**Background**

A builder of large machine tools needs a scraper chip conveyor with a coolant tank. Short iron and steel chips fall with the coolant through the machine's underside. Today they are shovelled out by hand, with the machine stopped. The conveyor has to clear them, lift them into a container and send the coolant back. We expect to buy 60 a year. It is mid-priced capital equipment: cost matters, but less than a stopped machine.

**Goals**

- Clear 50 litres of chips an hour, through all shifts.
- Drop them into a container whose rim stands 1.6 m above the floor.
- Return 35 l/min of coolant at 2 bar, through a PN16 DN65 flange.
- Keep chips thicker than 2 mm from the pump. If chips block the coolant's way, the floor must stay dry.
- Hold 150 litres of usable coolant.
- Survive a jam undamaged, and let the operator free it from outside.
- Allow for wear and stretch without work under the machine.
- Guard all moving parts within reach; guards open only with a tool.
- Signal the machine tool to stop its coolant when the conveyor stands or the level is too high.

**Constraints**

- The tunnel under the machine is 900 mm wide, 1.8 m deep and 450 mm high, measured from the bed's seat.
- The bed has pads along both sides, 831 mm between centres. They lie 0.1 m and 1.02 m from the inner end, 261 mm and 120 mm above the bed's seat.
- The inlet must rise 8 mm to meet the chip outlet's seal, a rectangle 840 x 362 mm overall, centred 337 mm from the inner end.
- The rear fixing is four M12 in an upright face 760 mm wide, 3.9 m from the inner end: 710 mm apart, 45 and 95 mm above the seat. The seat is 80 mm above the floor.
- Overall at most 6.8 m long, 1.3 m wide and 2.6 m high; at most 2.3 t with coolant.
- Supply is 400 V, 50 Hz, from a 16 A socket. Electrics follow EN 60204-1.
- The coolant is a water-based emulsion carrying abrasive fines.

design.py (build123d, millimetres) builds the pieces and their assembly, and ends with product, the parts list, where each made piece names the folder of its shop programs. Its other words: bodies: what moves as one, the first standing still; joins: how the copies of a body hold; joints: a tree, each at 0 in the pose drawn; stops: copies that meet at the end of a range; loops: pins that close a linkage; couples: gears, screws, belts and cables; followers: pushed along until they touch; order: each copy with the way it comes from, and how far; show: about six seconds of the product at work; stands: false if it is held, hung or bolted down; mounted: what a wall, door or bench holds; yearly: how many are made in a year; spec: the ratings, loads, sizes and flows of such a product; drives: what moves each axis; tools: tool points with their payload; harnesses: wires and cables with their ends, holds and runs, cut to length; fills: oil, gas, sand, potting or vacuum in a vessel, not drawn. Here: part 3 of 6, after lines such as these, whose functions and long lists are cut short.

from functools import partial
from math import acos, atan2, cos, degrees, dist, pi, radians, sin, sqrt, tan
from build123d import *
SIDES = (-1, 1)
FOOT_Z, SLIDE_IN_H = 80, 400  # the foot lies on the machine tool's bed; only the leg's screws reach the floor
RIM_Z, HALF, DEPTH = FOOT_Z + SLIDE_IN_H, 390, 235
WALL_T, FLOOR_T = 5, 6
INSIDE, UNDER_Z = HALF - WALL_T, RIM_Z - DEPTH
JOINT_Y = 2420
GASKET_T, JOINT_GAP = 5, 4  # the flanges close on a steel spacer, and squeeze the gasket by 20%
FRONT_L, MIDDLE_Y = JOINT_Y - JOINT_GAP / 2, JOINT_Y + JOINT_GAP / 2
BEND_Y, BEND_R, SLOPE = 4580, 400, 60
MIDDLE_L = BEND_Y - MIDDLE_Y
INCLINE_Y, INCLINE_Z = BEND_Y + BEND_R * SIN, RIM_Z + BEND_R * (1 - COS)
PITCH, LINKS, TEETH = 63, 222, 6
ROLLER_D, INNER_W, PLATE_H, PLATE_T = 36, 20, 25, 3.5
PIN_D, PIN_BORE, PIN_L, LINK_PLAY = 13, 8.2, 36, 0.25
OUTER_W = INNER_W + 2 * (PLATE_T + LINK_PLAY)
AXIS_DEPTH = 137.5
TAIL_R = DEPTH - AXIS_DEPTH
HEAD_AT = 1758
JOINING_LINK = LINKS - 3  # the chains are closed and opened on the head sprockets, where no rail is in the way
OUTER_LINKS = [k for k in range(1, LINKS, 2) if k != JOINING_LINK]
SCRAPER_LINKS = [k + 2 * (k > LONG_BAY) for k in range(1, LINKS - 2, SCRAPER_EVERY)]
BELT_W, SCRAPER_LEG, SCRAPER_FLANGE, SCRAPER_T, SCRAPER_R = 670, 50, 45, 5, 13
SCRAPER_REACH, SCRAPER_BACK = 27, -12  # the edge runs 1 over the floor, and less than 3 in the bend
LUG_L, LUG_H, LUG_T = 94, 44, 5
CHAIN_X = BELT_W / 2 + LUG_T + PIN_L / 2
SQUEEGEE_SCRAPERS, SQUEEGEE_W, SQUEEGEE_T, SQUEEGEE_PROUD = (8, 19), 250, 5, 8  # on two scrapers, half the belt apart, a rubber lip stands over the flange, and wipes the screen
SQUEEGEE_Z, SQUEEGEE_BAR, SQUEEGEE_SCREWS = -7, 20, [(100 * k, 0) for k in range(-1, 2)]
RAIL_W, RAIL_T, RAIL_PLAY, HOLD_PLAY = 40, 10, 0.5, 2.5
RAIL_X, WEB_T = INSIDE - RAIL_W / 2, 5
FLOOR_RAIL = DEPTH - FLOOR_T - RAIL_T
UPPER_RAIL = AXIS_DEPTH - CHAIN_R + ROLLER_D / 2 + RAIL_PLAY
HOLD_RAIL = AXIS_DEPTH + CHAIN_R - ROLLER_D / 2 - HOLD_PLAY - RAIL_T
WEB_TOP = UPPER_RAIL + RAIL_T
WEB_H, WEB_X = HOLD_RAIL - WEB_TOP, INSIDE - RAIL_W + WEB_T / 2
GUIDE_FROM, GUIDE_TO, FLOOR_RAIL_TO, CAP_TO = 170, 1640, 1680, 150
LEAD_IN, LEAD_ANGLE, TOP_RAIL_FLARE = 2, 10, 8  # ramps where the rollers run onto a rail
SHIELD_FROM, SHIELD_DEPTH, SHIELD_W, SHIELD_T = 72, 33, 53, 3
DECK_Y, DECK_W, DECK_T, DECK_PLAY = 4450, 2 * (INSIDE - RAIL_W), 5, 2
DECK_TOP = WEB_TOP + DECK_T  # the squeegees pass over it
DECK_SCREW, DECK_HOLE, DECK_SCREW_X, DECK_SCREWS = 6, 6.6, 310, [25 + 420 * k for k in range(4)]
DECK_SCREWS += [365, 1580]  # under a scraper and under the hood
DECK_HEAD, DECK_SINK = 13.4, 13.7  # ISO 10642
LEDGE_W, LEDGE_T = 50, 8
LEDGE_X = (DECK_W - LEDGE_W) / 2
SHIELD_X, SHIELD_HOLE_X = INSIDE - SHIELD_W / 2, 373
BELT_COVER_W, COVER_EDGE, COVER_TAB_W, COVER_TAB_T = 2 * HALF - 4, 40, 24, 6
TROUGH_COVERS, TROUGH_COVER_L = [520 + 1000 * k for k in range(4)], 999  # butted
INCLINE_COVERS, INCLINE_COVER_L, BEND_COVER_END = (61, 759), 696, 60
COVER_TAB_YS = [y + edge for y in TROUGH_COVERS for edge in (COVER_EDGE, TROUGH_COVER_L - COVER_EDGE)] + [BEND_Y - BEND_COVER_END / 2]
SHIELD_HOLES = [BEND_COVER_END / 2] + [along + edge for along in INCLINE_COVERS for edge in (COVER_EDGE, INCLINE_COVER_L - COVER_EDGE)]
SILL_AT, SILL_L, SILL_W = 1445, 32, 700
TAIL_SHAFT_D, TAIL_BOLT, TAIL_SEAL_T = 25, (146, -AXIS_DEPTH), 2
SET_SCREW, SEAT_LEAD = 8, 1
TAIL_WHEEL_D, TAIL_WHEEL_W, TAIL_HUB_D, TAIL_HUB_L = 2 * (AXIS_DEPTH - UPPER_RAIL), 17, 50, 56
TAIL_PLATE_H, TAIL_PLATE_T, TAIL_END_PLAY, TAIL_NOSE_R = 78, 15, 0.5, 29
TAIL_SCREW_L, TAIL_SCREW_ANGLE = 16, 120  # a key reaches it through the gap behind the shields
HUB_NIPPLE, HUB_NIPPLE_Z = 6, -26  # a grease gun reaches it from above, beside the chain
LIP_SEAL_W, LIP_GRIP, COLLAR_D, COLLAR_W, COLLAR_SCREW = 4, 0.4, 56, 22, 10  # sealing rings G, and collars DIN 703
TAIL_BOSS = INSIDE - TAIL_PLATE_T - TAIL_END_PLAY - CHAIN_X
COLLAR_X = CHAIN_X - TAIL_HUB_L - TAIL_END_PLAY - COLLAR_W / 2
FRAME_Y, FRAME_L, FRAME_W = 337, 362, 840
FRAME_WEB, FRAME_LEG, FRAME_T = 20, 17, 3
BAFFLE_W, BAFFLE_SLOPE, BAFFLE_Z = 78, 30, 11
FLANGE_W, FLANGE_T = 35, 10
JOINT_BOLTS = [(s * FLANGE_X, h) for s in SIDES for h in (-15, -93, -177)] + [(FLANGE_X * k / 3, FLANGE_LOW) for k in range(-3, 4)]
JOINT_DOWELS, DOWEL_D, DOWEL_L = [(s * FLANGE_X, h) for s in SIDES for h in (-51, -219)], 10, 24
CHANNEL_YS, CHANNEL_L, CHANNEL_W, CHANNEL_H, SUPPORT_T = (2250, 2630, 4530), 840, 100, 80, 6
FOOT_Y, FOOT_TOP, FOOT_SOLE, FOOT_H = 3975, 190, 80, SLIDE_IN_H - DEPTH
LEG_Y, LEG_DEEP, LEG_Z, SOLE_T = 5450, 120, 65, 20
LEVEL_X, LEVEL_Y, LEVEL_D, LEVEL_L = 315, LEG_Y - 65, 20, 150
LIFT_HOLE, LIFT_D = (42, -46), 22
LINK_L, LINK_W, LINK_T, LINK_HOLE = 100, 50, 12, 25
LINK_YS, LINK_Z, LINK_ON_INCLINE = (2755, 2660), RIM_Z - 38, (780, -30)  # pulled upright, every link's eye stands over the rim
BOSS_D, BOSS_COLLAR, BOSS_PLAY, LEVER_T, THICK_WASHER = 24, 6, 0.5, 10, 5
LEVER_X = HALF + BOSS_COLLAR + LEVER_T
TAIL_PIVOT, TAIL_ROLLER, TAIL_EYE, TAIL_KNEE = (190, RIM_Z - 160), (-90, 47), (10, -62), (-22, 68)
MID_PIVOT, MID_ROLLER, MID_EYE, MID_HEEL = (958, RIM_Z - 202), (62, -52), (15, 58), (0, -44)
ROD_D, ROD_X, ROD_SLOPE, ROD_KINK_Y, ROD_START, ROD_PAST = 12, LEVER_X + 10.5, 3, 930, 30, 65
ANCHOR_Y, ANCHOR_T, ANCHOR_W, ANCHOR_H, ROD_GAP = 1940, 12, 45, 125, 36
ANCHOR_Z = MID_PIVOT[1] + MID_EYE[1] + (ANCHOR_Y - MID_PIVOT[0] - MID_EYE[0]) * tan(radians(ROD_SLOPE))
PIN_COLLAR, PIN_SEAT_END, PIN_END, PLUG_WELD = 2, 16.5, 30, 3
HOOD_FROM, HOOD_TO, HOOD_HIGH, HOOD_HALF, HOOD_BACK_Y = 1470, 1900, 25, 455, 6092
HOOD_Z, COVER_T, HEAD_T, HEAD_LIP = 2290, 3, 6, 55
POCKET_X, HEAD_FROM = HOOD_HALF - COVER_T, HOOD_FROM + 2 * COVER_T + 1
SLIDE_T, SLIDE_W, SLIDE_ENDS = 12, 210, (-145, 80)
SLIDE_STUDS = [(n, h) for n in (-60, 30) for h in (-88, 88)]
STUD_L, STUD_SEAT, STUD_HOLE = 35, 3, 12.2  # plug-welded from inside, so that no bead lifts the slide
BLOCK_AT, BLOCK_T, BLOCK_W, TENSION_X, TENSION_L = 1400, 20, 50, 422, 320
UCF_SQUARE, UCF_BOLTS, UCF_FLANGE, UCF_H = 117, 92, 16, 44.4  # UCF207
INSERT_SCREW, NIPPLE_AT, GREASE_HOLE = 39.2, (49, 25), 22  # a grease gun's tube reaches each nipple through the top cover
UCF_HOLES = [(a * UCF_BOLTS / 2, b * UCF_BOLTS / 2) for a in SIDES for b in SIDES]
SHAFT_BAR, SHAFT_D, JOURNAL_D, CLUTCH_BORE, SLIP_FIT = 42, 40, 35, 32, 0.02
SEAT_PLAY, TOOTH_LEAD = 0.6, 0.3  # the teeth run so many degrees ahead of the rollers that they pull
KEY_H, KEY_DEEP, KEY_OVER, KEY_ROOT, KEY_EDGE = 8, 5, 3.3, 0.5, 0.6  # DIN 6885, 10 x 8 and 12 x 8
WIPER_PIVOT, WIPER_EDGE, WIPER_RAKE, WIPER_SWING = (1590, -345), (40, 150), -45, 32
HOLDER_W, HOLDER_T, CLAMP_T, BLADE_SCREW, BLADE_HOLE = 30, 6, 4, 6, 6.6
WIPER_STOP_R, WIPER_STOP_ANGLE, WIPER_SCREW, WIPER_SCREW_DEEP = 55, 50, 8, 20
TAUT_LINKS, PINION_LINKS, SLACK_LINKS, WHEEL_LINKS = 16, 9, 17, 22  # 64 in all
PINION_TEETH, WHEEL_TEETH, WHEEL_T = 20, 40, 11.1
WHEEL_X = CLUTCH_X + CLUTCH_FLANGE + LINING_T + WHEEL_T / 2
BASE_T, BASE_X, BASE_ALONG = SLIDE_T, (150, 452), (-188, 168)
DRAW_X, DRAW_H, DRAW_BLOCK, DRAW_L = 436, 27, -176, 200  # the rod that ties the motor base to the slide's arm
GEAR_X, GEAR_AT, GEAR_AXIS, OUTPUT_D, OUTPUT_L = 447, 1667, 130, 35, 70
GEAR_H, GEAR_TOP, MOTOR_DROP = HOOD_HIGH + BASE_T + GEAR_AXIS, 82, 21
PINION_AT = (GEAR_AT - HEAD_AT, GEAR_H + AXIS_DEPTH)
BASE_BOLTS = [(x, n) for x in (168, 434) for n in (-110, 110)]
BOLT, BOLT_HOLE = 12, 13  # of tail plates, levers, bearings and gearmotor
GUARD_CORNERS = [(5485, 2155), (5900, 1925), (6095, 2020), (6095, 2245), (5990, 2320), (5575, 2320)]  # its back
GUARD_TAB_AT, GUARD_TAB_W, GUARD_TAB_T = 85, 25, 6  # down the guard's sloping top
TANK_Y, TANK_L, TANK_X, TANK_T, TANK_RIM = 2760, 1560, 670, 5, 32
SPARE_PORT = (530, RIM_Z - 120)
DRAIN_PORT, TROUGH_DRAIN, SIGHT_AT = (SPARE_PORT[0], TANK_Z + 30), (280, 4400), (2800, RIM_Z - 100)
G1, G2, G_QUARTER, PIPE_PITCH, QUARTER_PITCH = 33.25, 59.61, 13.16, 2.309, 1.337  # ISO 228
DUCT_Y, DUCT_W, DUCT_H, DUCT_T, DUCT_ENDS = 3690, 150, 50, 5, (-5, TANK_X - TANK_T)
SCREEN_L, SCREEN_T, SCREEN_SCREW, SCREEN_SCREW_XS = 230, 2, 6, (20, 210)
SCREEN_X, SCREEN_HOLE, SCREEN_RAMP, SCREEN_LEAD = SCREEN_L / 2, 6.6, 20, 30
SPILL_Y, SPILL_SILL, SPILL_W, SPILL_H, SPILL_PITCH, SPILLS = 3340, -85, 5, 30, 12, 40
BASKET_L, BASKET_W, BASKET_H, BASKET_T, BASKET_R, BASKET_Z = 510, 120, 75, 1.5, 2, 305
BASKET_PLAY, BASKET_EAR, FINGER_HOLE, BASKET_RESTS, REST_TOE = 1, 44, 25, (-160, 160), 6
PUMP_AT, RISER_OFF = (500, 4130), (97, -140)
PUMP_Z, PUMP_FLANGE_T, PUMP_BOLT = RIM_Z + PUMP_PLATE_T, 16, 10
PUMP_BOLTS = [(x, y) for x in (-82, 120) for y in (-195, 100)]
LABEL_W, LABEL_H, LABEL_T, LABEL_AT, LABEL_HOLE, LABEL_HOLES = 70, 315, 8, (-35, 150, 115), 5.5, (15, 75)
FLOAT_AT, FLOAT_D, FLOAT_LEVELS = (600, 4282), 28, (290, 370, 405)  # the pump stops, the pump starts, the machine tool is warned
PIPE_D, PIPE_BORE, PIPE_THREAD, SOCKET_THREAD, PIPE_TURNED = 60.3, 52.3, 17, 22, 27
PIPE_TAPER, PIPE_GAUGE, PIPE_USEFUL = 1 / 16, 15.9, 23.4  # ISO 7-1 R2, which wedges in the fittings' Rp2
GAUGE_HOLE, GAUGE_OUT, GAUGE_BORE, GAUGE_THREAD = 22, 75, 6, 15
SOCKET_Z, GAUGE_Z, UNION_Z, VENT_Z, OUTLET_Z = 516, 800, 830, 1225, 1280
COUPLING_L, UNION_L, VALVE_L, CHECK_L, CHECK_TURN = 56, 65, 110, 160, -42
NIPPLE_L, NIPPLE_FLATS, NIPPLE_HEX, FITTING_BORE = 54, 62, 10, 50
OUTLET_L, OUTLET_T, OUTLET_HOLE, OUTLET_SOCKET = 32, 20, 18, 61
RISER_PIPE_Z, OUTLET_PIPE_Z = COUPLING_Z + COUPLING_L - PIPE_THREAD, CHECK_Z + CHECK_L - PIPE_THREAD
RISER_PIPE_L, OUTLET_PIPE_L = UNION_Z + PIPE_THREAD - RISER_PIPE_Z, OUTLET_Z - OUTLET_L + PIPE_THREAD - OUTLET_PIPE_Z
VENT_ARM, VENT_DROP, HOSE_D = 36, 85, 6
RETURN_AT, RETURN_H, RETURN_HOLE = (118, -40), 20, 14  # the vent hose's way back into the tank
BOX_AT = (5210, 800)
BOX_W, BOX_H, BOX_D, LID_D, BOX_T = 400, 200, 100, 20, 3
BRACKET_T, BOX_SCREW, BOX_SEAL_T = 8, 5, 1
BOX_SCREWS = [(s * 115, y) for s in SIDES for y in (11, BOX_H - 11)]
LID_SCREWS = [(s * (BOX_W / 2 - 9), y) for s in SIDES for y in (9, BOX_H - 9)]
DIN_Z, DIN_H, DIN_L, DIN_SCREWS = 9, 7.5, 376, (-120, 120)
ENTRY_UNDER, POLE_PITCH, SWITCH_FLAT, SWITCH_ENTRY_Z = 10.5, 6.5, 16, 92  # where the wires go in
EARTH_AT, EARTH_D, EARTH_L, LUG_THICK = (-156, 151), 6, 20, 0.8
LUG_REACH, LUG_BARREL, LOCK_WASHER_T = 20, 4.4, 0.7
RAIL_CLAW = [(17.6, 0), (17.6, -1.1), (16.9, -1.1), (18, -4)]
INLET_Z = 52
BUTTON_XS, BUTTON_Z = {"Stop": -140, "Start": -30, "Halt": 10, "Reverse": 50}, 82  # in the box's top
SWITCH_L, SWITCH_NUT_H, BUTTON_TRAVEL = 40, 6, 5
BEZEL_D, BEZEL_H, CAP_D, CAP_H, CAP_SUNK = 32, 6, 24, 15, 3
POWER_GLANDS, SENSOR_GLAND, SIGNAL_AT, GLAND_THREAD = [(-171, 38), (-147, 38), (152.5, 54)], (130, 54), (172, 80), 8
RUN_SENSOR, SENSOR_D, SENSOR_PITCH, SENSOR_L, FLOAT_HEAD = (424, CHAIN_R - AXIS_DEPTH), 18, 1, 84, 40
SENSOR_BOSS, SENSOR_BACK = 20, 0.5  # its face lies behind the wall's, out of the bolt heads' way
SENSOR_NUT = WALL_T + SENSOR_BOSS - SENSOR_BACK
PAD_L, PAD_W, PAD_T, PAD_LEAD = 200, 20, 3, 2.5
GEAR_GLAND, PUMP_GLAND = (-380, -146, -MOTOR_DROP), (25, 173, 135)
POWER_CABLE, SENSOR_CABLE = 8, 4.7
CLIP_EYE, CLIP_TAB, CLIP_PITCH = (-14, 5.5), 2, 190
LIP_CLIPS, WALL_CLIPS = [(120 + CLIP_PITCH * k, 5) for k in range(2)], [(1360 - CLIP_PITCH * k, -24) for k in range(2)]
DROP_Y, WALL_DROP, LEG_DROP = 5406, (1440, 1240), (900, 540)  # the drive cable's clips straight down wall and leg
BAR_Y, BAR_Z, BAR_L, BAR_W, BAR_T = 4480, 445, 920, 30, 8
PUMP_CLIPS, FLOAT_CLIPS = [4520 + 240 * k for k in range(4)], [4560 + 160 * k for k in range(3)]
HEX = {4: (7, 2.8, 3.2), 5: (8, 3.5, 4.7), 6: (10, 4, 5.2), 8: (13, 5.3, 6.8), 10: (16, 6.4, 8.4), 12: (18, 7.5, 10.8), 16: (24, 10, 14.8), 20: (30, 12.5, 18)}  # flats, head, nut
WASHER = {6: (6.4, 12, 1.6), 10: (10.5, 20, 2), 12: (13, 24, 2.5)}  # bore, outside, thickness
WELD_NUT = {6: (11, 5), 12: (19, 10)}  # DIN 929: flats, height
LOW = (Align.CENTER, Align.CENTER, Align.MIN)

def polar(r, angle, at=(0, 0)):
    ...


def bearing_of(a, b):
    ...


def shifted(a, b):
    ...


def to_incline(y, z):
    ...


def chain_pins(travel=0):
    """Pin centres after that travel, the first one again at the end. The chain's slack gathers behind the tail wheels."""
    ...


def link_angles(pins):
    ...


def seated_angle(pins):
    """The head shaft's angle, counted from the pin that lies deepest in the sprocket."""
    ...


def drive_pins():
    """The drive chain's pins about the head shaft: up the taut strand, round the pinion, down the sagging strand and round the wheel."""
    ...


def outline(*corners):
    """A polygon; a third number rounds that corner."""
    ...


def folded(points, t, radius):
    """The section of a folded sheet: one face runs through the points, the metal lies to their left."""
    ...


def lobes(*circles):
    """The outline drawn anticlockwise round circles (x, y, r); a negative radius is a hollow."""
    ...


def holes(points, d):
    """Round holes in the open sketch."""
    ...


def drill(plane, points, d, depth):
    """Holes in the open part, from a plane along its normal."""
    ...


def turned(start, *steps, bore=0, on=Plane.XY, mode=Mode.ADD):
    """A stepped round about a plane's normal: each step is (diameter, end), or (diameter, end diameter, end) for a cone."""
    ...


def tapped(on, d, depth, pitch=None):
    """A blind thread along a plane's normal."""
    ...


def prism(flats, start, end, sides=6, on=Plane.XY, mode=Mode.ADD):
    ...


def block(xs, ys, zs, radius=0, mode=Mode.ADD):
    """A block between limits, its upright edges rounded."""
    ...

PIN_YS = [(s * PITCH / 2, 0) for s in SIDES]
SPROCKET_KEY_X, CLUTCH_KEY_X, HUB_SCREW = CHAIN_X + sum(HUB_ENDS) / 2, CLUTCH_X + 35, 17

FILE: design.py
def make_basket_rest():
    """Its toe keeps the basket under the spout"""
    seat = BASKET_W + 2 * BASKET_PLAY
    with BuildPart() as rest:
        extrude(Plane.XZ * outline((0, -28), (seat + 10, -10, 3), (seat + 10, REST_TOE, 3), (seat, REST_TOE), (seat, 0), (0, 0)), TANK_T / 2, both=True)
    return rest.part


# ---------------------------------------------------------------- pump and riser

VOLUTE = (-290, -220)  # under the pump's flange


def make_pump():
    """Immersion pump with a frame 100 motor, tapped to order for the vent hose and the label plate. The origin is on the axis, under the flange."""
    low, high = VOLUTE
    outlet, top = Plane((*RISER_OFF, 0)), SOCKET_Z - PUMP_Z
    with BuildPart() as pump:
        block((-102, 150), (-215, 120), (0, PUMP_FLANGE_T), 20)
        turned(low, (164, high), (90, 0), (150, 30), (190, 45), (168, 205), (192, 290), (192, 150, 315))
        with BuildSketch(Plane.XY.offset(45)):
            with PolarLocations(88, 28):
                Rectangle(14, 4)
        extrude(amount=160)
        block((-70, 70), (55, LABEL_AT[1]), (105, 210), 8)
        block((-40, 0), (-97, -80), (105, 190))
        turned(150, (24, 157), (20, PUMP_GLAND[1]), on=Plane((PUMP_GLAND[0], 0, PUMP_GLAND[2]), z_dir=(0, 1, 0)))
        extrude(Plane.XY.offset(low) * lobes((0, 0, 50), (*RISER_OFF, 32)), high - low, dir=(0, 0, 1))
        turned(high, (60, 0), (84, top), on=outlet)
        extrude(Plane.XY.offset(low + 10) * lobes((0, 0, 40), (*RISER_OFF, 25)), high - low - 20, dir=(0, 0, 1), mode=Mode.SUBTRACT)
        turned(low, (60, low + 10), (148, high - 10), (24.1, 40), mode=Mode.SUBTRACT)
        turned(high - 10, (48, top - SOCKET_THREAD), (G2, top), on=outlet, mode=Mode.SUBTRACT)
        drill(Plane.XY, PUMP_BOLTS, 11, PUMP_FLANGE_T)
        drill(Plane.XY, [RETURN_AT], G_QUARTER, PUMP_FLANGE_T)
        drill(Plane.XZ.offset(-LABEL_AT[1]), [(LABEL_AT[0], LABEL_AT[2] + z) for z in LABEL_HOLES], BOX_SCREW, 10)
    return pump.part


def make_label_plate():
    """It stands on the pump's terminal box, and takes the pump's number and its direction arrow."""
    with BuildPart() as plate:
        with BuildSketch(Plane.XZ):
            RectangleRounded(LABEL_W, LABEL_H, 3, align=(Align.CENTER, Align.MIN))
            holes([(0, z) for z in LABEL_HOLES], LABEL_HOLE)
        extrude(amount=-LABEL_T)
    return plate.part


def make_pump_rotor():
    low, high = VOLUTE
    with BuildPart() as rotor:
        turned(high - 22, (138, high - 16), (24, 39.9))
        with BuildSketch(Plane.XY.offset(high - 22)):
            with PolarLocations(46, 6):
                Rectangle(48, 4, rotation=45)
        extrude(amount=-16)
    return rotor.part


def taper_d(along):
    """An R2 thread's diameter so far from its end."""
    return G2 + (along - PIPE_GAUGE) * PIPE_TAPER


def pipe(length, branch, plain_end=False):
    """DN50; the upper end may stay plain for welding."""
    upper = [(PIPE_D, length)] if plain_end else [(PIPE_D, length - PIPE_TURNED), (PIPE_D, G2, length - PIPE_TURNED + 1), (G2, length - 1.5), (G2, G2 - 3, length)]
    with BuildPart() as tube:
        turned(0, (G2 - 3, G2, 1.5), (G2, PIPE_TURNED - 1), (G2, PIPE_D, PIPE_TURNED), *upper, bore=PIPE_BORE)
        drill(Plane.XZ, [(0, branch)], GAUGE_HOLE, PIPE_D)
    return tube.part


def make_riser_pipe():
    return pipe(RISER_PIPE_L, GAUGE_Z - RISER_PIPE_Z)


def make_pipe_nipple():
    """EN 10241, R2."""
    end = (NIPPLE_L - NIPPLE_HEX) / 2
    with BuildPart() as nipple:
        prism(NIPPLE_FLATS, end, NIPPLE_L - end)
        turned(0, (taper_d(0), taper_d(end), end), (taper_d(end), NIPPLE_L - end), (taper_d(end), taper_d(0), NIPPLE_L))
        drill(Plane.XY, [(0, 0)], FITTING_BORE, NIPPLE_L)
    return nipple.part


def make_outlet_pipe():
    return pipe(OUTLET_PIPE_L, VENT_Z - OUTLET_PIPE_Z, plain_end=True)


def make_gauge_socket():
    """ISO 228 G1/4."""
    with BuildPart() as socket:
        turned(PIPE_BORE / 2 - 2, (GAUGE_HOLE - 0.2, GAUGE_OUT), bore=GAUGE_BORE)
        tapped(Plane.YX.offset(-GAUGE_OUT), G_QUARTER, GAUGE_THREAD, QUARTER_PITCH)
    return socket.part


def make_outlet_flange():
    """EN 1092 PN16 DN65. The pipe stands on the floor of its socket and is welded all round."""
    with BuildPart() as flange:
        turned(-OUTLET_L, (84, -OUTLET_T), (185, -2), (122, 0), bore=PIPE_BORE)
        turned(-OUTLET_L, (OUTLET_SOCKET + 2 * SEAT_LEAD, OUTLET_SOCKET, SEAT_LEAD - OUTLET_L), (OUTLET_SOCKET, PIPE_THREAD - OUTLET_L), mode=Mode.SUBTRACT)
        drill(Plane.XY, [polar(145 / 2, 45 + 90 * k) for k in range(4)], OUTLET_HOLE, -OUTLET_L)
    return flange.part


def fitting_bore(start, end):
    turned(start, (G2, start + SOCKET_THREAD), (FITTING_BORE, end - SOCKET_THREAD), (G2, end), mode=Mode.SUBTRACT)


def make_pipe_coupling():
    with BuildPart() as coupling:
        turned(0, (76, 8), (70, COUPLING_L - 8), (76, COUPLING_L))
        fitting_bore(0, COUPLING_L)
    return coupling.part


def make_union():
    with BuildPart() as union:
        prism(70, 0, UNION_L, 8)
        prism(92, 19, UNION_L - 19, 8)
        fitting_bore(0, UNION_L)
    return union.part


def make_ball_valve():
    half = VALVE_L / 2
    with BuildPart() as body:
        prism(68, -half, half, 8)
        turned(-34, (66, 86, -18), (86, 18), (86, 66, 34))
        turned(0, (32, 60), on=Plane.YZ)
        Sphere(38.05, mode=Mode.SUBTRACT)
        fitting_bore(-half, half)
        drill(Plane.YZ, [(0, 0)], 16.1, 60)
    return body.part


def make_valve_lever():
    """Ball, stem and lever, shut."""
    with BuildPart() as ball:
        Sphere(38, rotation=(90, 0, 0))
        turned(30, (16, 62), (26, 74), on=Plane.YZ)
        drill(Plane.XZ.offset(-40), [(0, 0)], 48, 80)
        extrude(Plane.YZ.offset(64) * lobes((0, 0, 16), (-140, 0, 11)), 8, dir=(1, 0, 0))
    return ball.part


def make_check_valve():
    branch = Plane((0, 0, 52), z_dir=(sin(radians(55)), 0, cos(radians(55))))
    with BuildPart() as body:
        prism(72, 0, CHECK_L, 8)
        turned(24, (70, 84, 45), (84, CHECK_L - 45), (84, 70, CHECK_L - 24))
        turned(0, (72, 84), (80, 96), (80, 44, 108), on=branch)
        prism(30, 108, 122, on=branch)
        fitting_bore(0, CHECK_L)
    return body.part


def make_pressure_gauge():
    with BuildPart() as gauge:
        turned(-12, (G_QUARTER, 12), (50, 34), (54, 40))
        prism(14, 0, 12, 4)
        drill(Plane.XY.offset(40), [(0, 0)], 44, -3)
    return gauge.part


def make_vent_valve():
    """It lets air in when the pump stops, so that the line can't siphon the tank dry. Its stud lies along z, and it hangs toward +y."""
    hanging = Plane((0, 0, VENT_ARM), z_dir=(0, 1, 0))
    with BuildPart() as valve:
        turned(-12, (G_QUARTER, 0), (16, VENT_ARM))
        prism(19, 0, 8)
        turned(-12, (14, 22, -8), (22, 22), (28, 62), (28, 14, 70), (14, VENT_DROP), on=hanging)
        prism(27, 14, 22, on=hanging)
    return valve.part


def make_hose_fitting():
    with BuildPart() as fitting:
        turned(-10, (G_QUARTER, 0), (13, RETURN_H))
        prism(17, 0, 7)
        Hole(2)
    return fitting.part


def make_float_switch():
    with BuildPart() as switch:
        turned(-230, (14, -226), (8, -14), (G1, 0), (28, 28), (16, FLOAT_HEAD))
        for level in FLOAT_LEVELS:
            turned(level - PUMP_Z - FLOAT_D / 2, (FLOAT_D, level - PUMP_Z + FLOAT_D / 2))
        prism(41, 0, 10)
    return switch.part


# ---------------------------------------------------------------- electrics


def make_sensor_boss():
    """M18 x 1."""
    with BuildPart() as boss:
        turned(0, (35, SENSOR_BOSS - 1), (35, 33, SENSOR_BOSS), bore=SENSOR_D)
    return boss.part


def make_run_sensor():
    with BuildPart() as sensor:
        turned(0, (SENSOR_D, 60), (16, 72), (9, SENSOR_L))
        prism(24, SENSOR_NUT, SENSOR_NUT + 4)
    return sensor.part


def make_belt_guide():
    """On the wall across from the run sensor, it keeps the scrapers' bolt heads within 5 of the sensor's face"""
    end = PAD_L / 2
    flat = end - PAD_LEAD / tan(radians(LEAD_ANGLE))
    with BuildPart() as pad:
        side_view = outline((-end, -PAD_LEAD), (-end, -PAD_T), (end, -PAD_T), (end, -PAD_LEAD), (flat, 0), (-flat, 0))
        extrude(Plane.XZ * side_view, PAD_W / 2, both=True)
    return pad.part


def make_box_bracket():
    """It lies on the outside of wall and leg, behind the switch box"""
    with BuildPart() as bracket:
        block((-BOX_W / 2, BOX_W / 2), (0, BOX_H), (-BRACKET_T, 0), 8)
        drill(Plane.XY, BOX_SCREWS, BOX_SCREW, -BRACKET_T)
    return bracket.part


def make_cable_bar():
    """It carries the cables of pump and float switch from the tank to the leg, so that no screw pierces the wet trough"""
    with BuildPart() as bar:
        block((0, BAR_T), (0, BAR_L), (-BAR_W / 2, BAR_W / 2))
        drill(Plane.YZ, [(y - BAR_Y, 0) for y in PUMP_CLIPS + FLOAT_CLIPS], BOX_SCREW, BAR_T)
    return bar.part


def box_shell(depth, hollow):
    block((-BOX_W / 2, BOX_W / 2), (0, BOX_H), (0, depth), 8)
    block((BOX_T - BOX_W / 2, BOX_W / 2 - BOX_T), (BOX_T, BOX_H - BOX_T), hollow, 5, Mode.SUBTRACT)
    with Locations(*LID_SCREWS):
        Cylinder(7, depth, align=LOW)


PANEL_SCREWS = [(a * 28, b * 28) for a in SIDES for b in SIDES]


def make_switch_box():
    with BuildPart() as box:
        box_shell(BOX_D, (BOX_T, BOX_D))
        with Locations(*[(x, BOX_H / 2) for x in DIN_SCREWS]):
            Cylinder(6, DIN_Z, align=LOW)
        drill(Plane.XY.offset(DIN_Z), [(x, BOX_H / 2) for x in DIN_SCREWS], 4, -8)
        drill(Plane.XY.offset(BOX_D), LID_SCREWS, 4, -14)
        drill(Plane.XY, BOX_SCREWS, 5.5, BOX_T)
        drill(Plane.XY, [EARTH_AT], EARTH_D + 1, BOX_T)
        drill(Plane.XZ.offset(-BOX_H), [*POWER_GLANDS, SIGNAL_AT], 16, BOX_T)
        drill(Plane.XZ, [SENSOR_GLAND], 12, -BOX_T)
        drill(Plane.XZ, [(x, BUTTON_Z) for x in BUTTON_XS.values()], 22.5, -BOX_T)
        side = Plane.YZ.offset(BOX_W / 2)
        drill(side, [(BOX_H / 2, INLET_Z)], 44, -BOX_T)
        drill(side, [shifted((BOX_H / 2, INLET_Z), p) for p in PANEL_SCREWS], 4.5, -BOX_T)
    return box.part


def make_box_lid():
    with BuildPart() as lid:
        box_shell(LID_D, (0, LID_D - BOX_T))
        drill(Plane.XY, LID_SCREWS, 4.5, LID_D)
        drill(Plane.XY, [(0, BOX_H / 2)], 44, LID_D)
        drill(Plane.XY, [shifted((0, BOX_H / 2), p) for p in PANEL_SCREWS], 4.5, LID_D)
    return lid.part


def make_power_plug():
    """IEC 60309, 16 A, five poles."""
    with BuildPart() as plug:
        block((-36, 36), (-36, 36), (0, 6), 7)
        turned(-BOX_T, (43, 0), (58, 45), (68, 58), (57, 95))
        drill(Plane.XY.offset(95), [(0, 0)], 51, -36)
        with Locations((0, 0, 59)), PolarLocations(13.25, 5):
            Cylinder(2.5, 30, align=LOW)
        drill(Plane.XY, PANEL_SCREWS, 4.5, 6)
    return plug.part


def make_signal_socket():
    """IEC 61076-2-101, M12, for the machine tool's interlock"""
    with BuildPart() as socket:
        turned(-GLAND_THREAD, (16, 0), (14.5, 14))
        prism(19, 0, 4)
        turned(5, (12, 14), bore=8.2, mode=Mode.SUBTRACT)
        drill(Plane.XY.offset(14), [polar(2.5, 45 + 90 * k) for k in range(4)], 1, -8)
    return socket.part


def make_main_switch():
    with BuildPart() as switch:
        block((-36, 36), (-36, 36), (0, 6), 7)
        turned(-46, (43, 0))
        for s in SIDES:
            block((s * SWITCH_FLAT, s * 22), (-22, 22), (-46, -12), mode=Mode.SUBTRACT)
        drill(Plane.XY.offset(6), [(0, 0)], 10.1, -26)
        drill(Plane.XY, PANEL_SCREWS, 4.5, 6)
    return switch.part


def make_button_switch():
    """For a 22 hole."""
    with BuildPart() as switch:
        turned(-SWITCH_L, (20, -14), (22, 0), (BEZEL_D, BEZEL_H))
        drill(Plane.XY.offset(BEZEL_H), [(0, 0)], 10.1, -26)
    return switch.part


def make_shrouded_switch():
    """Its shroud stands over the cap, so that nothing laid or leant on the box starts the belt (EN 60204-1)"""
    with BuildPart() as switch:
        add(make_button_switch())
        turned(BEZEL_H, (BEZEL_D, CAP_H + CAP_SUNK), bore=CAP_D + 1)
    return switch.part


def make_switch_knob():
    with BuildPart() as knob:
        turned(-19.9, (10, 6.1), (44, 14))
        block((-27, 27), (-7, 7), (14, 32), 5)
    return knob.part


def make_push_button():
    with BuildPart() as button:
        turned(-15, (10, 11), (CAP_D, CAP_H - 1), (CAP_D, CAP_D - 4, CAP_H))
    return button.part


def make_stop_button():
    with BuildPart() as button:
        turned(-15, (10, 11), (24, 16), (40, 22), (40, 28, 27))
    return button.part


def make_din_rail():
    """EN 60715, 35 x 7.5."""
    with BuildPart() as rail:
        extrude(Plane.YZ * folded([(-17.5, 6.5), (-13.5, 6.5), (-13.5, 0), (13.5, 0), (13.5, 6.5), (17.5, 6.5)], 1, 0.8), DIN_L / 2, both=True)
        drill(Plane.XY, [(x, 0) for x in DIN_SCREWS], 4.5, 1)
    return rail.part


def pole_x(width, poles, number):
    return (number - (poles + 1) / 2) * width / poles


def rail_device(width, height, shoulder, depth, poles, knob=0):
    """A unit that clips over the rail's edges, with a row of terminal screws on each shoulder; z = 0 is the rail's top."""
    xs, well = (-width / 2, width / 2), min(width / poles - 1.5, 7)
    screws = [(pole_x(width, poles, k + 1), s * (height / 2 - 6)) for k in range(poles) for s in SIDES]
    with BuildPart() as device:
        block(xs, (-height / 2, height / 2), (-4, shoulder))
        block(xs, (-height / 4, height / 4), (shoulder, depth))
        extrude(Plane.YZ * outline(*RAIL_CLAW, *[(-y, z) for y, z in RAIL_CLAW[::-1]]), width / 2, both=True, mode=Mode.SUBTRACT)
        drill(Plane.XY.offset(shoulder), screws, well, -4)
        if knob:
            turned(depth, (knob, depth + 2))
            block((-4, 4), (1 - knob / 2, knob / 2 - 1), (depth + 2, depth + 10), 2)
    return device.part


RAIL_DEVICES = {  # place on the rail; width, height, shoulder, depth, terminals in a row, knob
    "Drive terminals": (-176, (20, 48, 32, 40, 4)),
    "Pump terminals": (-155.5, (20, 48, 32, 40, 4)),
    "Drive breaker": (-122.5, (45, 90, 48, 62, 3, 28)),
    "Pump breaker": (-77, (45, 90, 48, 62, 3, 28)),
    "Pump contactor": (-31.5, (45, 58, 38, 48, 5)),
    "Drive contactor": (36.5, (90, 58, 38, 48, 10)),
    "Control supply": (91, (18, 90, 42, 55, 4)),
    "Control relay": (109.5, (18, 90, 48, 60, 4)),
    "Run monitor": (128, (18, 90, 48, 60, 4)),
    "Float terminals": (152.5, (30, 90, 48, 54, 5)),
    "Earth terminal": (183.5, (6, 90, 24, 32, 1)),
}


def make_gland(thread, flats, height, bore):
    with BuildPart() as gland:
        turned(-GLAND_THREAD, (thread, 0), (thread - 0.8, 5.5), (flats + 2, height - 5), (flats + 2, thread - 0.8, height))
        prism(flats, 0, 3.5)
        drill(Plane.XY.offset(-GLAND_THREAD), [(0, 0)], bore, height + GLAND_THREAD)
    return gland.part


def make_earth_lug():
    """DIN 46237"""
    bore, eye, _ = WASHER[EARTH_D]
    with BuildPart() as lug:
        turned(0, (eye, LUG_THICK), bore=bore)
        block((bore / 2 + 1, LUG_REACH - 8), (-2, 2), (0, LUG_THICK))
        turned(LUG_REACH - 11, (LUG_BARREL - 0.2, LUG_REACH), on=Plane.YZ.shift_origin((0, 0, LUG_BARREL / 2)))
    return lug.part


def make_cable_clip():
    """DIN 3016"""
    x, z = CLIP_EYE
    with BuildPart() as clip:
        block((x, 6), (-6, 6), (0, CLIP_TAB))
        turned(-6, (2 * z - 1, 6), on=Plane((x, 0, z), z_dir=(0, 1, 0)))
        drill(Plane.XZ.offset(-6), [CLIP_EYE], POWER_CABLE, 12)
        drill(Plane.XY, [(0, 0)], 5.3, CLIP_TAB)
    return clip.part


# ---------------------------------------------------------------- fasteners


def make_bolt(d, length):
    flats, head, _ = HEX[d]
    with BuildPart() as bolt:
        prism(flats, 0, head)
        turned(-length, (d, 0))
    return bolt.part


def make_nut(d, collar=0):
    flats, _, height = HEX[d]
    with BuildPart() as nut:
        prism(flats, 0, height)
        if collar:
            turned(height, (flats - 0.8, flats - 2.6, height + collar))
        Hole(d / 2)
    return nut.part


def make_thin_nut(d):
    with BuildPart() as nut:
        prism(HEX[d][0], 0, d / 2)
        Hole(d / 2)
    return nut.part


def make_weld_nut(d):
    flats, height = WELD_NUT[d]
    with BuildPart() as nut:
        prism(flats, 0, height)
        Hole(d / 2)
    return nut.part


def make_ring(bore, d, thick):
    with BuildPart() as ring:
        turned(0, (d, thick), bore=bore)
    return ring.part


def make_stud(d, length, socket=0):
    with BuildPart() as stud:
        turned(-length, (d, 0))
        if socket:
            prism(socket, -socket, 0, mode=Mode.SUBTRACT)
    return stud.part


def make_deck_screw(length):
    with BuildPart() as screw:
        turned(-length, (DECK_SCREW, (DECK_SCREW - DECK_HEAD) / 2), (DECK_SCREW, DECK_HEAD, 0))
        prism(4, -2.5, 0, mode=Mode.SUBTRACT)
    return screw.part


def make_screen_screw(length):
    with BuildPart() as screw:
        turned(-length, (SCREEN_SCREW, 0), (10.5, 0.5), (10.5, 9.5, 1.3), (9.5, 5, 3.3))
        prism(4, 1, 3.3, mode=Mode.SUBTRACT)
    return screw.part


def make_pan_screw(length):
    with BuildPart() as screw:
        turned(-length, (4, 0), (8, 1.4), (8, 4.9, 3.1))
    return screw.part


# ---------------------------------------------------------------- places


def outward(side, x, y=0, z=0):
    """On that side of the middle, with +z pointing away from it and +x along y."""
    return Plane((side * x, y, z), (0, 1, 0), (side, 0, 0)).location


def facing(way, x, y, z):
    """With +z along +y or -y."""
    return Plane((x, y, z), (1, 0, 0), (0, way, 0)).location


def both(frame, x, y=0, z=0):
    return [frame * Pos(s * x, y, z) for s in SIDES]


def guide_rails(frame, start, end):
    """The hold-down rails face down and are entered from the tail; the upper rails face up and are entered from the head."""
    return ([p * Rot(Y=180) for p in both(frame, RAIL_X, start, -HOLD_RAIL - RAIL_T)]
            + [p * Rot(Z=180) for p in both(frame, RAIL_X, end, -UPPER_RAIL)])


def handed(side):
    """Turns a piece that stands toward +x over, for the near side."""
    return Rot(0, 90 - 90 * side, 0)


RIM = Pos(0, 0, RIM_Z)
TAIL = RIM * Pos(0, TAIL_R, -AXIS_DEPTH)
MIDDLE = Pos(0, MIDDLE_Y, RIM_Z)
BEND = Pos(0, BEND_Y, RIM_Z + BEND_R)
INCLINE = Pos(0, INCLINE_Y, INCLINE_Z) * Rot(SLOPE, 0, 0)
HEAD = INCLINE * Pos(0, HEAD_AT, -AXIS_DEPTH)
LIP = INCLINE * Pos(0, HEAD_FROM - HEAD_T)
GEAR = INCLINE * Pos(GEAR_X, GEAR_AT, GEAR_H)
DRAW = INCLINE * Pos(DRAW_X, 0, HOOD_HIGH + BASE_T + DRAW_H)
DRIVE_PINS = drive_pins()
PINION = GEAR * Rot(X=bearing_of(PINION_AT, DRIVE_PINS[TAUT_LINKS]) % (360 / PINION_TEETH))
OUTPUT = PINION * outward(1, 0)
WHEEL = HEAD * Rot(X=bearing_of((0, 0), DRIVE_PINS[0])) * outward(1, WHEEL_X)
WIPER = INCLINE * Pos(0, *WIPER_PIVOT)
BLADE = WIPER * Pos(0, *WIPER_EDGE) * Rot(X=WIPER_RAKE)
TANK = Pos(HALF, TANK_Y, RIM_Z)
DUCT = Pos(0, DUCT_Y, RIM_Z - AXIS_DEPTH)
BASKET = Pos(HALF + BASKET_PLAY + BASKET_W / 2, SPILL_Y, BASKET_Z)
PUMP = Pos(*PUMP_AT, PUMP_Z)
RISER = Pos(*shifted(PUMP_AT, RISER_OFF))
VENT = RISER * facing(1, 0, GAUGE_OUT, VENT_Z)
BOX = Plane((HALF + BRACKET_T, *BOX_AT), (0, -1, 0), (1, 0, 0)).location  # y runs down from the box's top, z out through its lid

KNOB = BOX * Pos(0, BOX_H / 2, BOX_D + LID_D)
BUTTONS = {name: BOX * facing(-1, x, 0, BUTTON_Z) for name, x in BUTTON_XS.items()}
INLET = BOX * outward(1, BOX_W / 2, BOX_H / 2, INLET_Z)

PINS = chain_pins()
HUB_FRAMES = [TAIL * outward(inward * s, inward * (CHAIN_X + end)) for inward, end in ((1, -TAIL_HUB_L), (-1, TAIL_BOSS)) for s in SIDES]
LINK_FRAMES = [Pos(0, *polar(PITCH / 2, angle, pin)) * Rot(angle, 0, 0) for pin, angle in zip(PINS, link_angles(PINS))]
SCRAPER_FRAMES = [LINK_FRAMES[k] for k in SCRAPER_LINKS]
SQUEEGEE_FRAMES = [SCRAPER_FRAMES[i] * facing(-1, SCREEN_X, SCRAPER_BACK, SQUEEGEE_Z) for i in SQUEEGEE_SCRAPERS]
JOINING_FRAMES = [LINK_FRAMES[JOINING_LINK] * Pos(s * CHAIN_X, 0) * handed(s) for s in SIDES]
SHAFT = HEAD * Rot(seated_angle(PINS) - SLOPE + TOOTH_LEAD, 0, 0)

WIPER_RODS = [WIPER_PIVOT, polar(WIPER_STOP_R, WIPER_STOP_ANGLE, WIPER_PIVOT)]
GUARD_SHAPE = [to_incline(*p) for p in GUARD_CORNERS]
GUARD_SEAMS = [polar(dist(a, b) / 2, bearing_of(a, b), a) for a, b in (GUARD_SHAPE[0:2], GUARD_SHAPE[4:6])]
GUARD_SLOPE = bearing_of(GUARD_SHAPE[5], GUARD_SHAPE[0])
GUARD_TOP = Pos(GUARD_TAB_W / 2, *polar(GUARD_TAB_AT, GUARD_SLOPE, GUARD_SHAPE[5])) * Rot(X=GUARD_SLOPE + 180)
SLIDE_LUG_AT = SLIDE_ENDS[0] + 10 + BLOCK_T / 2
ARM_AT = HEAD_AT + SLIDE_LUG_AT
BASE_FRAMES = [INCLINE * Pos(x, GEAR_AT + n, HOOD_HIGH) for x, n in BASE_BOLTS]

TAIL_EYE_AT, MID_EYE_AT = shifted(TAIL_PIVOT, TAIL_EYE), shifted(MID_PIVOT, MID_EYE)
LOWER_ANCHOR = (ANCHOR_Y, ANCHOR_Z)
UPPER_ANCHOR = polar(ROD_GAP, 90 + ROD_SLOPE, LOWER_ANCHOR)
ROD_KINK = polar(ROD_KINK_Y - ANCHOR_Y, ROD_SLOPE, UPPER_ANCHOR)
LONG_ROD_SLOPE, ROD_CRANK = bearing_of(TAIL_EYE_AT, ROD_KINK), (dist(TAIL_EYE_AT, ROD_KINK) - ROD_START, 0)
LONG_ROD = [(0, 0), ROD_CRANK, polar(dist(ROD_KINK, UPPER_ANCHOR) + ROD_PAST, ROD_SLOPE - LONG_ROD_SLOPE, ROD_CRANK)]
SHORT_ROD_L = round(dist(MID_EYE_AT, LOWER_ANCHOR) + ROD_PAST - ROD_START)
ROD_FRAMES = [Pos(s * ROD_X, *eye) * Rot(slope, 0, 0) for eye, slope in ((TAIL_EYE_AT, LONG_ROD_SLOPE), (MID_EYE_AT, ROD_SLOPE)) for s in SIDES]
ANCHOR_FRAMES = [Pos(s * ROD_X, *hole) * Rot(ROD_SLOPE, 0, 0) for hole in (UPPER_ANCHOR, LOWER_ANCHOR) for s in SIDES]
EYE_FRAMES = [outward(s, LEVER_X, *eye) for eye in (TAIL_EYE_AT, MID_EYE_AT) for s in SIDES]
ROLLER_FRAMES = [outward(s, LEVER_X, *shifted(*arm)) for arm in ((TAIL_PIVOT, TAIL_ROLLER), (MID_PIVOT, MID_ROLLER)) for s in SIDES]
PIVOT_FRAMES = [outward(s, HALF, *pivot) for pivot in (TAIL_PIVOT, MID_PIVOT) for s in SIDES]
LIFT_FRAMES = [outward(s, HALF, y, LINK_Z) for s, y in zip(SIDES, LINK_YS)] + [INCLINE * outward(s, HALF, *LINK_ON_INCLINE) for s in SIDES]
BOSS_TOPS = [f * Pos(Z=BOSS_COLLAR + plate + BOSS_PLAY) for frames, plate in ((PIVOT_FRAMES, LEVER_T), (LIFT_FRAMES, LINK_T)) for f in frames]
PORT_FRAMES = [facing(-1, SPARE_PORT[0], TANK_Y, SPARE_PORT[1]), facing(1, DRAIN_PORT[0], TANK_Y + TANK_L, DRAIN_PORT[1]),
               Pos(*TROUGH_DRAIN, UNDER_Z) * Rot(X=180), facing(-1, DRAIN_PORT[0], TANK_Y, DRAIN_PORT[1])]
HOUSING_FRAMES = [HEAD * outward(s, HALF + SLIDE_T) for s in SIDES]  # the nipples point up the incline, at the top cover's grease holes
EARTH_LUG_Z = BOX_T + WASHER[EARTH_D][2] + HEX[EARTH_D][2]
CLIP_ROWS = {
    "Drive cable": [LIP * facing(-1, x, 0, z) * Rot(Z=-90) for x, z in LIP_CLIPS] + [INCLINE * outward(1, HALF, *p) * Rot(Z=-90) for p in WALL_CLIPS]
                   + [outward(1, HALF, DROP_Y, z) * Rot(Z=180) for z in WALL_DROP + LEG_DROP],
    "Pump cable": [outward(1, HALF + BAR_T, y, BAR_Z) * Rot(Z=-90) for y in PUMP_CLIPS],
    "Float cable": [outward(1, HALF + BAR_T, y, BAR_Z) * Rot(Z=90) for y in FLOAT_CLIPS],
}
CLIP_FRAMES = [frame for row in CLIP_ROWS.values() for frame in row]

PLACES = {
    "Front wall": both(RIM, HALF - WALL_T / 2),
    "Front floor": [RIM * Pos(0, CAP_TO, FLOOR_T - DEPTH)],
    "Tail cap": [RIM],
    "Front floor rail": both(RIM, RAIL_X, TAIL_R, -FLOOR_RAIL),
    "Front guide rail": guide_rails(RIM, GUIDE_FROM, FRONT_L),
    "Front shield": both(RIM, RAIL_X, SHIELD_FROM, -SHIELD_DEPTH),
    "Frame cross channel": [RIM * Pos(0, FRAME_Y) * Rot(Z=a) * Pos(0, (FRAME_L - FRAME_WEB) / 2) for a in (180, 0)],
    "Frame side channel": [RIM * Pos(0, FRAME_Y) * Rot(Z=a) * Pos(0, (FRAME_W - FRAME_WEB) / 2) for a in (90, -90)],
    "Frame baffle": [RIM * Pos(0, FRAME_Y) * Rot(Z=a) * Pos(0, FRAME_WEB - FRAME_W / 2, BAFFLE_Z) * Rot(X=-BAFFLE_SLOPE) * Pos(Z=FRAME_T) for a in (-90, 90)],
    "Lifting boss": [RIM * outward(s, HALF, *LIFT_HOLE) for s in SIDES],
    "Tail plate": both(TAIL, INSIDE - TAIL_PLATE_T / 2),
    "Tail shaft": [TAIL * outward(1, 0)],
    "Tail wheel": [TAIL * Rot(X=90) * outward(s, CHAIN_X) for s in SIDES],
    "Tail bush": [f * Pos(Z=SEAT_LEAD + LIP_SEAL_W) for f in HUB_FRAMES],
    "Hub nipple": both(TAIL, CHAIN_X + HUB_NIPPLE_Z, 0, TAIL_HUB_D / 2),
    "Lip seal": [f * Pos(Z=SEAT_LEAD) for f in HUB_FRAMES],
    "Shaft collar": [TAIL * Rot(X=90) * outward(s, COLLAR_X) for s in SIDES],
    "Collar set screw": both(TAIL, COLLAR_X, 0, TAIL_SHAFT_D / 2 + TAIL_SCREW_L),
    "Tail set screw": both(TAIL * Rot(X=TAIL_SCREW_ANGLE - 90), INSIDE - TAIL_PLATE_T / 2, 0, TAIL_SHAFT_D / 2 + TAIL_SCREW_L),
    "Tail bolt seal": [RIM * outward(s, HALF, *TAIL_BOLT) for s in SIDES],
    "Tail bolt": [RIM * outward(s, HALF + TAIL_SEAL_T, *TAIL_BOLT) for s in SIDES],
    "Joint flange": [RIM * Pos(0, JOINT_Y + s * (JOINT_GAP + FLANGE_T) / 2) for s in SIDES],
    "Joint spacer": [RIM * Pos(0, JOINT_Y)],
    "Joint gasket": [RIM * Pos(0, JOINT_Y)],
    "Joint dowel": [RIM * facing(1, x, JOINT_Y - DOWEL_L / 2, h) for x, h in JOINT_DOWELS],
    "Joint bolt": [RIM * facing(-1, x, FRONT_L - FLANGE_T, h) for x, h in JOINT_BOLTS],
    "Joint washer": [RIM * facing(1, x, MIDDLE_Y + FLANGE_T, h) for x, h in JOINT_BOLTS],
    "Joint nut": [RIM * facing(1, x, MIDDLE_Y + FLANGE_T + WASHER[10][2], h) for x, h in JOINT_BOLTS],
    "Cross channel": [Pos(0, y, UNDER_Z) for y in CHANNEL_YS],
    "Middle wall": [MIDDLE * Pos(WALL_T / 2 - HALF, 0)],
    "Tank side wall": [MIDDLE * Pos(HALF - WALL_T / 2, 0)],
    "Middle floor": [MIDDLE * Pos(Z=FLOOR_T - DEPTH)],
    "Middle rail": both(MIDDLE, RAIL_X, 0, -FLOOR_RAIL) + guide_rails(MIDDLE, 0, MIDDLE_L),
    "Middle shield": both(MIDDLE, RAIL_X, 0, -SHIELD_DEPTH),
    "Bend wall": both(BEND, HALF - WALL_T / 2),
    "Bend floor": [BEND],
    "Bend floor rail": both(BEND, RAIL_X),
    "Bend hold rail": both(BEND, RAIL_X),
    "Bend upper rail": both(BEND, RAIL_X),
    "Bend top rail": both(BEND, RAIL_X),
    "Bend web": both(BEND, WEB_X),
    "Bend shield": both(BEND, SHIELD_X),
    "Bend deck": [BEND],
    "Incline wall": [INCLINE * Pos(WALL_T / 2 - HALF, 0)],
    "Drive side wall": [INCLINE * Pos(HALF - WALL_T / 2, 0)],
    "Incline floor": [INCLINE * Pos(Z=FLOOR_T - DEPTH)],
    "Incline floor rail": both(INCLINE, RAIL_X, 0, -FLOOR_RAIL),
    "Incline guide rail": guide_rails(INCLINE, 0, GUIDE_TO),
    "Incline web": both(INCLINE, WEB_X, 0, -WEB_TOP),
    "Incline shield": [INCLINE * Pos(s * SHIELD_X, 0, -SHIELD_T / 2) * handed(s) for s in SIDES],
    "Deck ledge": [INCLINE * Pos(s * LEDGE_X, 0, -DECK_TOP - DECK_T - LEDGE_T / 2) * handed(s) for s in SIDES],
    **dict.fromkeys(("Lower deck", "Incline deck", "Upper deck"), [INCLINE * Pos(Z=-DECK_TOP)]),
    "Deck screw": [p for along in DECK_SCREWS for p in both(INCLINE, DECK_SCREW_X, along, (DECK_HEAD - DECK_SINK) / 2 - DECK_TOP)],
    "Cover tab": [p for y in COVER_TAB_YS for p in both(RIM, SHIELD_HOLE_X, y, -COVER_TAB_T)]
                 + [p for along in SHIELD_HOLES for p in both(INCLINE, SHIELD_HOLE_X, along, -SHIELD_T - COVER_TAB_T)],
    "Hood sill": [INCLINE * Pos(0, SILL_AT, -SHIELD_T)],
    "Trough cover": [RIM * Pos(0, y, COVER_T) for y in TROUGH_COVERS],
    "Bend cover": [BEND],
    "Incline cover": [INCLINE * Pos(0, along, COVER_T) for along in INCLINE_COVERS],
    "Belt cover screw": [p for y in COVER_TAB_YS for p in both(RIM, SHIELD_HOLE_X, y, COVER_T)]
                        + [p for along in SHIELD_HOLES for p in both(INCLINE, SHIELD_HOLE_X, along, COVER_T)],
    "Foot plate": [Pos(0, FOOT_Y, FOOT_Z)],
    "Foot cheek": both(Pos(0, FOOT_Y, FOOT_Z), HALF - SUPPORT_T / 2),
    "Leg": [Pos(0, LEG_Y, LEG_Z)],
    "Leg sole": [Pos(0, LEG_Y, LEG_Z)],
    "Levelling screw": both(Pos(0, LEVEL_Y, HEX[LEVEL_D][1]) * Rot(X=180), LEVEL_X),
    "Levelling nut": both(Pos(0, LEVEL_Y, LEG_Z + SOLE_T), LEVEL_X),
    "Pivot boss": PIVOT_FRAMES,
    "Link boss": LIFT_FRAMES,
    "Pivot washer": BOSS_TOPS,
    "Pivot bolt": [f * Pos(Z=THICK_WASHER) for f in BOSS_TOPS],
    "Lifting link": [Pos(s * (HALF + BOSS_COLLAR + LINK_T / 2), y, LINK_Z) for s, y in zip(SIDES, LINK_YS)]
                    + [p * Rot(X=-SLOPE) for p in both(INCLINE, HALF + BOSS_COLLAR + LINK_T / 2, *LINK_ON_INCLINE)],
    "Tail lever": both(Pos(0, *TAIL_PIVOT), LEVER_X - LEVER_T / 2),
    "Middle lever": both(Pos(0, *MID_PIVOT), LEVER_X - LEVER_T / 2),
    "Roller pin": ROLLER_FRAMES,
    "Roller": [f * Pos(Z=PIN_COLLAR) for f in ROLLER_FRAMES],
    "Roller washer": [f * Pos(Z=17) for f in ROLLER_FRAMES],
    "Roller nut": [f * Pos(Z=17 + THICK_WASHER) for f in ROLLER_FRAMES],
    "Eye washer": EYE_FRAMES,
    "Rod end ball": [f * Pos(Z=ROD_X - LEVER_X) for f in EYE_FRAMES],
    "Eye bolt": [f * Pos(Z=ROD_X - LEVER_X + 8) for f in EYE_FRAMES],
    "Rod end": ROD_FRAMES,
    "Rod lock nut": [f * facing(1, 0, 50, 0) for f in ROD_FRAMES],
    "Long rod": [f * Pos(0, ROD_START) for f in ROD_FRAMES[:2]],
    "Short rod": [f * Pos(0, ROD_START) for f in ROD_FRAMES[2:]],
    "Rod anchor": [Pos(s * HALF, *LOWER_ANCHOR) * Rot(X=ROD_SLOPE) * Pos(Z=ROD_GAP / 2) * handed(s) for s in SIDES],
    "Anchor washer": [f * facing(-1, 0, -ANCHOR_T / 2, 0) for f in ANCHOR_FRAMES],
    "Jam nut": [f * facing(-1, 0, -ANCHOR_T / 2 - THICK_WASHER, 0) for f in ANCHOR_FRAMES],
    "Setting nut": [f * facing(1, 0, ANCHOR_T / 2, 0) for f in ANCHOR_FRAMES],
    "Outer link": [p for k in OUTER_LINKS for p in both(LINK_FRAMES[k], CHAIN_X)],
    "Joining link": JOINING_FRAMES,
    "Joining plate": JOINING_FRAMES,
    "Joining clip": [LINK_FRAMES[JOINING_LINK] * outward(s, CHAIN_X + OUTER_W / 2 + PLATE_T, *pin) * Rot(Z=90 * s) for pin in PIN_YS for s in SIDES],
    "Inner link": [p for f in LINK_FRAMES[0::2] for p in both(f, CHAIN_X)],
    "Scraper": SCRAPER_FRAMES,
    "Scraper lug": [p for f in SCRAPER_FRAMES for p in both(f, (BELT_W + LUG_T) / 2)],
    "Scraper bolt": [f * outward(s, CHAIN_X + PIN_L / 2, *pin) for f in SCRAPER_FRAMES for pin in PIN_YS for s in SIDES],
    "Scraper nut": [f * outward(-s, -BELT_W / 2, *pin) for f in SCRAPER_FRAMES for pin in PIN_YS for s in SIDES],
    "Squeegee holder": SQUEEGEE_FRAMES,
    "Squeegee": [f * Pos(Z=HOLDER_T) for f in SQUEEGEE_FRAMES],
    "Squeegee clamp": [f * Pos(Z=HOLDER_T + SQUEEGEE_T) for f in SQUEEGEE_FRAMES],
    "Squeegee screw": [f * Pos(*p, HOLDER_T + SQUEEGEE_T + CLAMP_T) for f in SQUEEGEE_FRAMES for p in SQUEEGEE_SCREWS],
    "Head shaft": [SHAFT * outward(1, 0)],
    "Head sprocket": [SHAFT * outward(s, CHAIN_X) for s in SIDES],
    "Sprocket key": [SHAFT * outward(s, SPROCKET_KEY_X, SHAFT_D / 2 - KEY_DEEP) for s in SIDES],
    "Sprocket set screw": [SHAFT * facing(1, s * (CHAIN_X + HUB_SCREW), SHAFT_D / 2 - KEY_DEEP + KEY_H + 12, 0) for s in SIDES],
    "Bearing slide": both(HEAD, HALF + SLIDE_T / 2),
    "Slide lug": [HEAD * Pos(-TENSION_X, SLIDE_LUG_AT) * handed(-1)],
    "Slide arm": [HEAD * Pos(0, SLIDE_LUG_AT)],
    "Slide stud": [HEAD * outward(s, HALF - STUD_SEAT + STUD_L, *p) for p in SLIDE_STUDS for s in SIDES],
    "Slide washer": [HEAD * outward(s, HALF + SLIDE_T, *p) for p in SLIDE_STUDS for s in SIDES],
    "Slide nut": [HEAD * outward(s, HALF + SLIDE_T + WASHER[BOLT][2], *p) for p in SLIDE_STUDS for s in SIDES],
    "Bearing housing": HOUSING_FRAMES,
    "Grease nipple": [f * outward(1, NIPPLE_AT[0], 0, NIPPLE_AT[1]) for f in HOUSING_FRAMES],
    "Bearing insert": HOUSING_FRAMES,
    "Insert set screw": [HEAD * facing(1, s * (HALF + SLIDE_T + INSERT_SCREW), JOURNAL_D / 2 + 8, 0) for s in SIDES],
    "Bearing washer": [HEAD * outward(s, HALF + SLIDE_T + UCF_FLANGE, *p) for p in UCF_HOLES for s in SIDES],
    "Bearing bolt": [HEAD * outward(s, HALF + SLIDE_T + UCF_FLANGE + WASHER[BOLT][2], *p) for p in UCF_HOLES for s in SIDES],
    "Tension block": [INCLINE * Pos(s * TENSION_X, BLOCK_AT, -AXIS_DEPTH) * handed(s) for s in SIDES],
    "Tension rod": [HEAD * facing(1, s * TENSION_X, SLIDE_LUG_AT + BLOCK_T / 2, 0) for s in SIDES],
    "Tension lock nut": [HEAD * facing(-1, s * TENSION_X, SLIDE_LUG_AT - BLOCK_T / 2, 0) for s in SIDES],
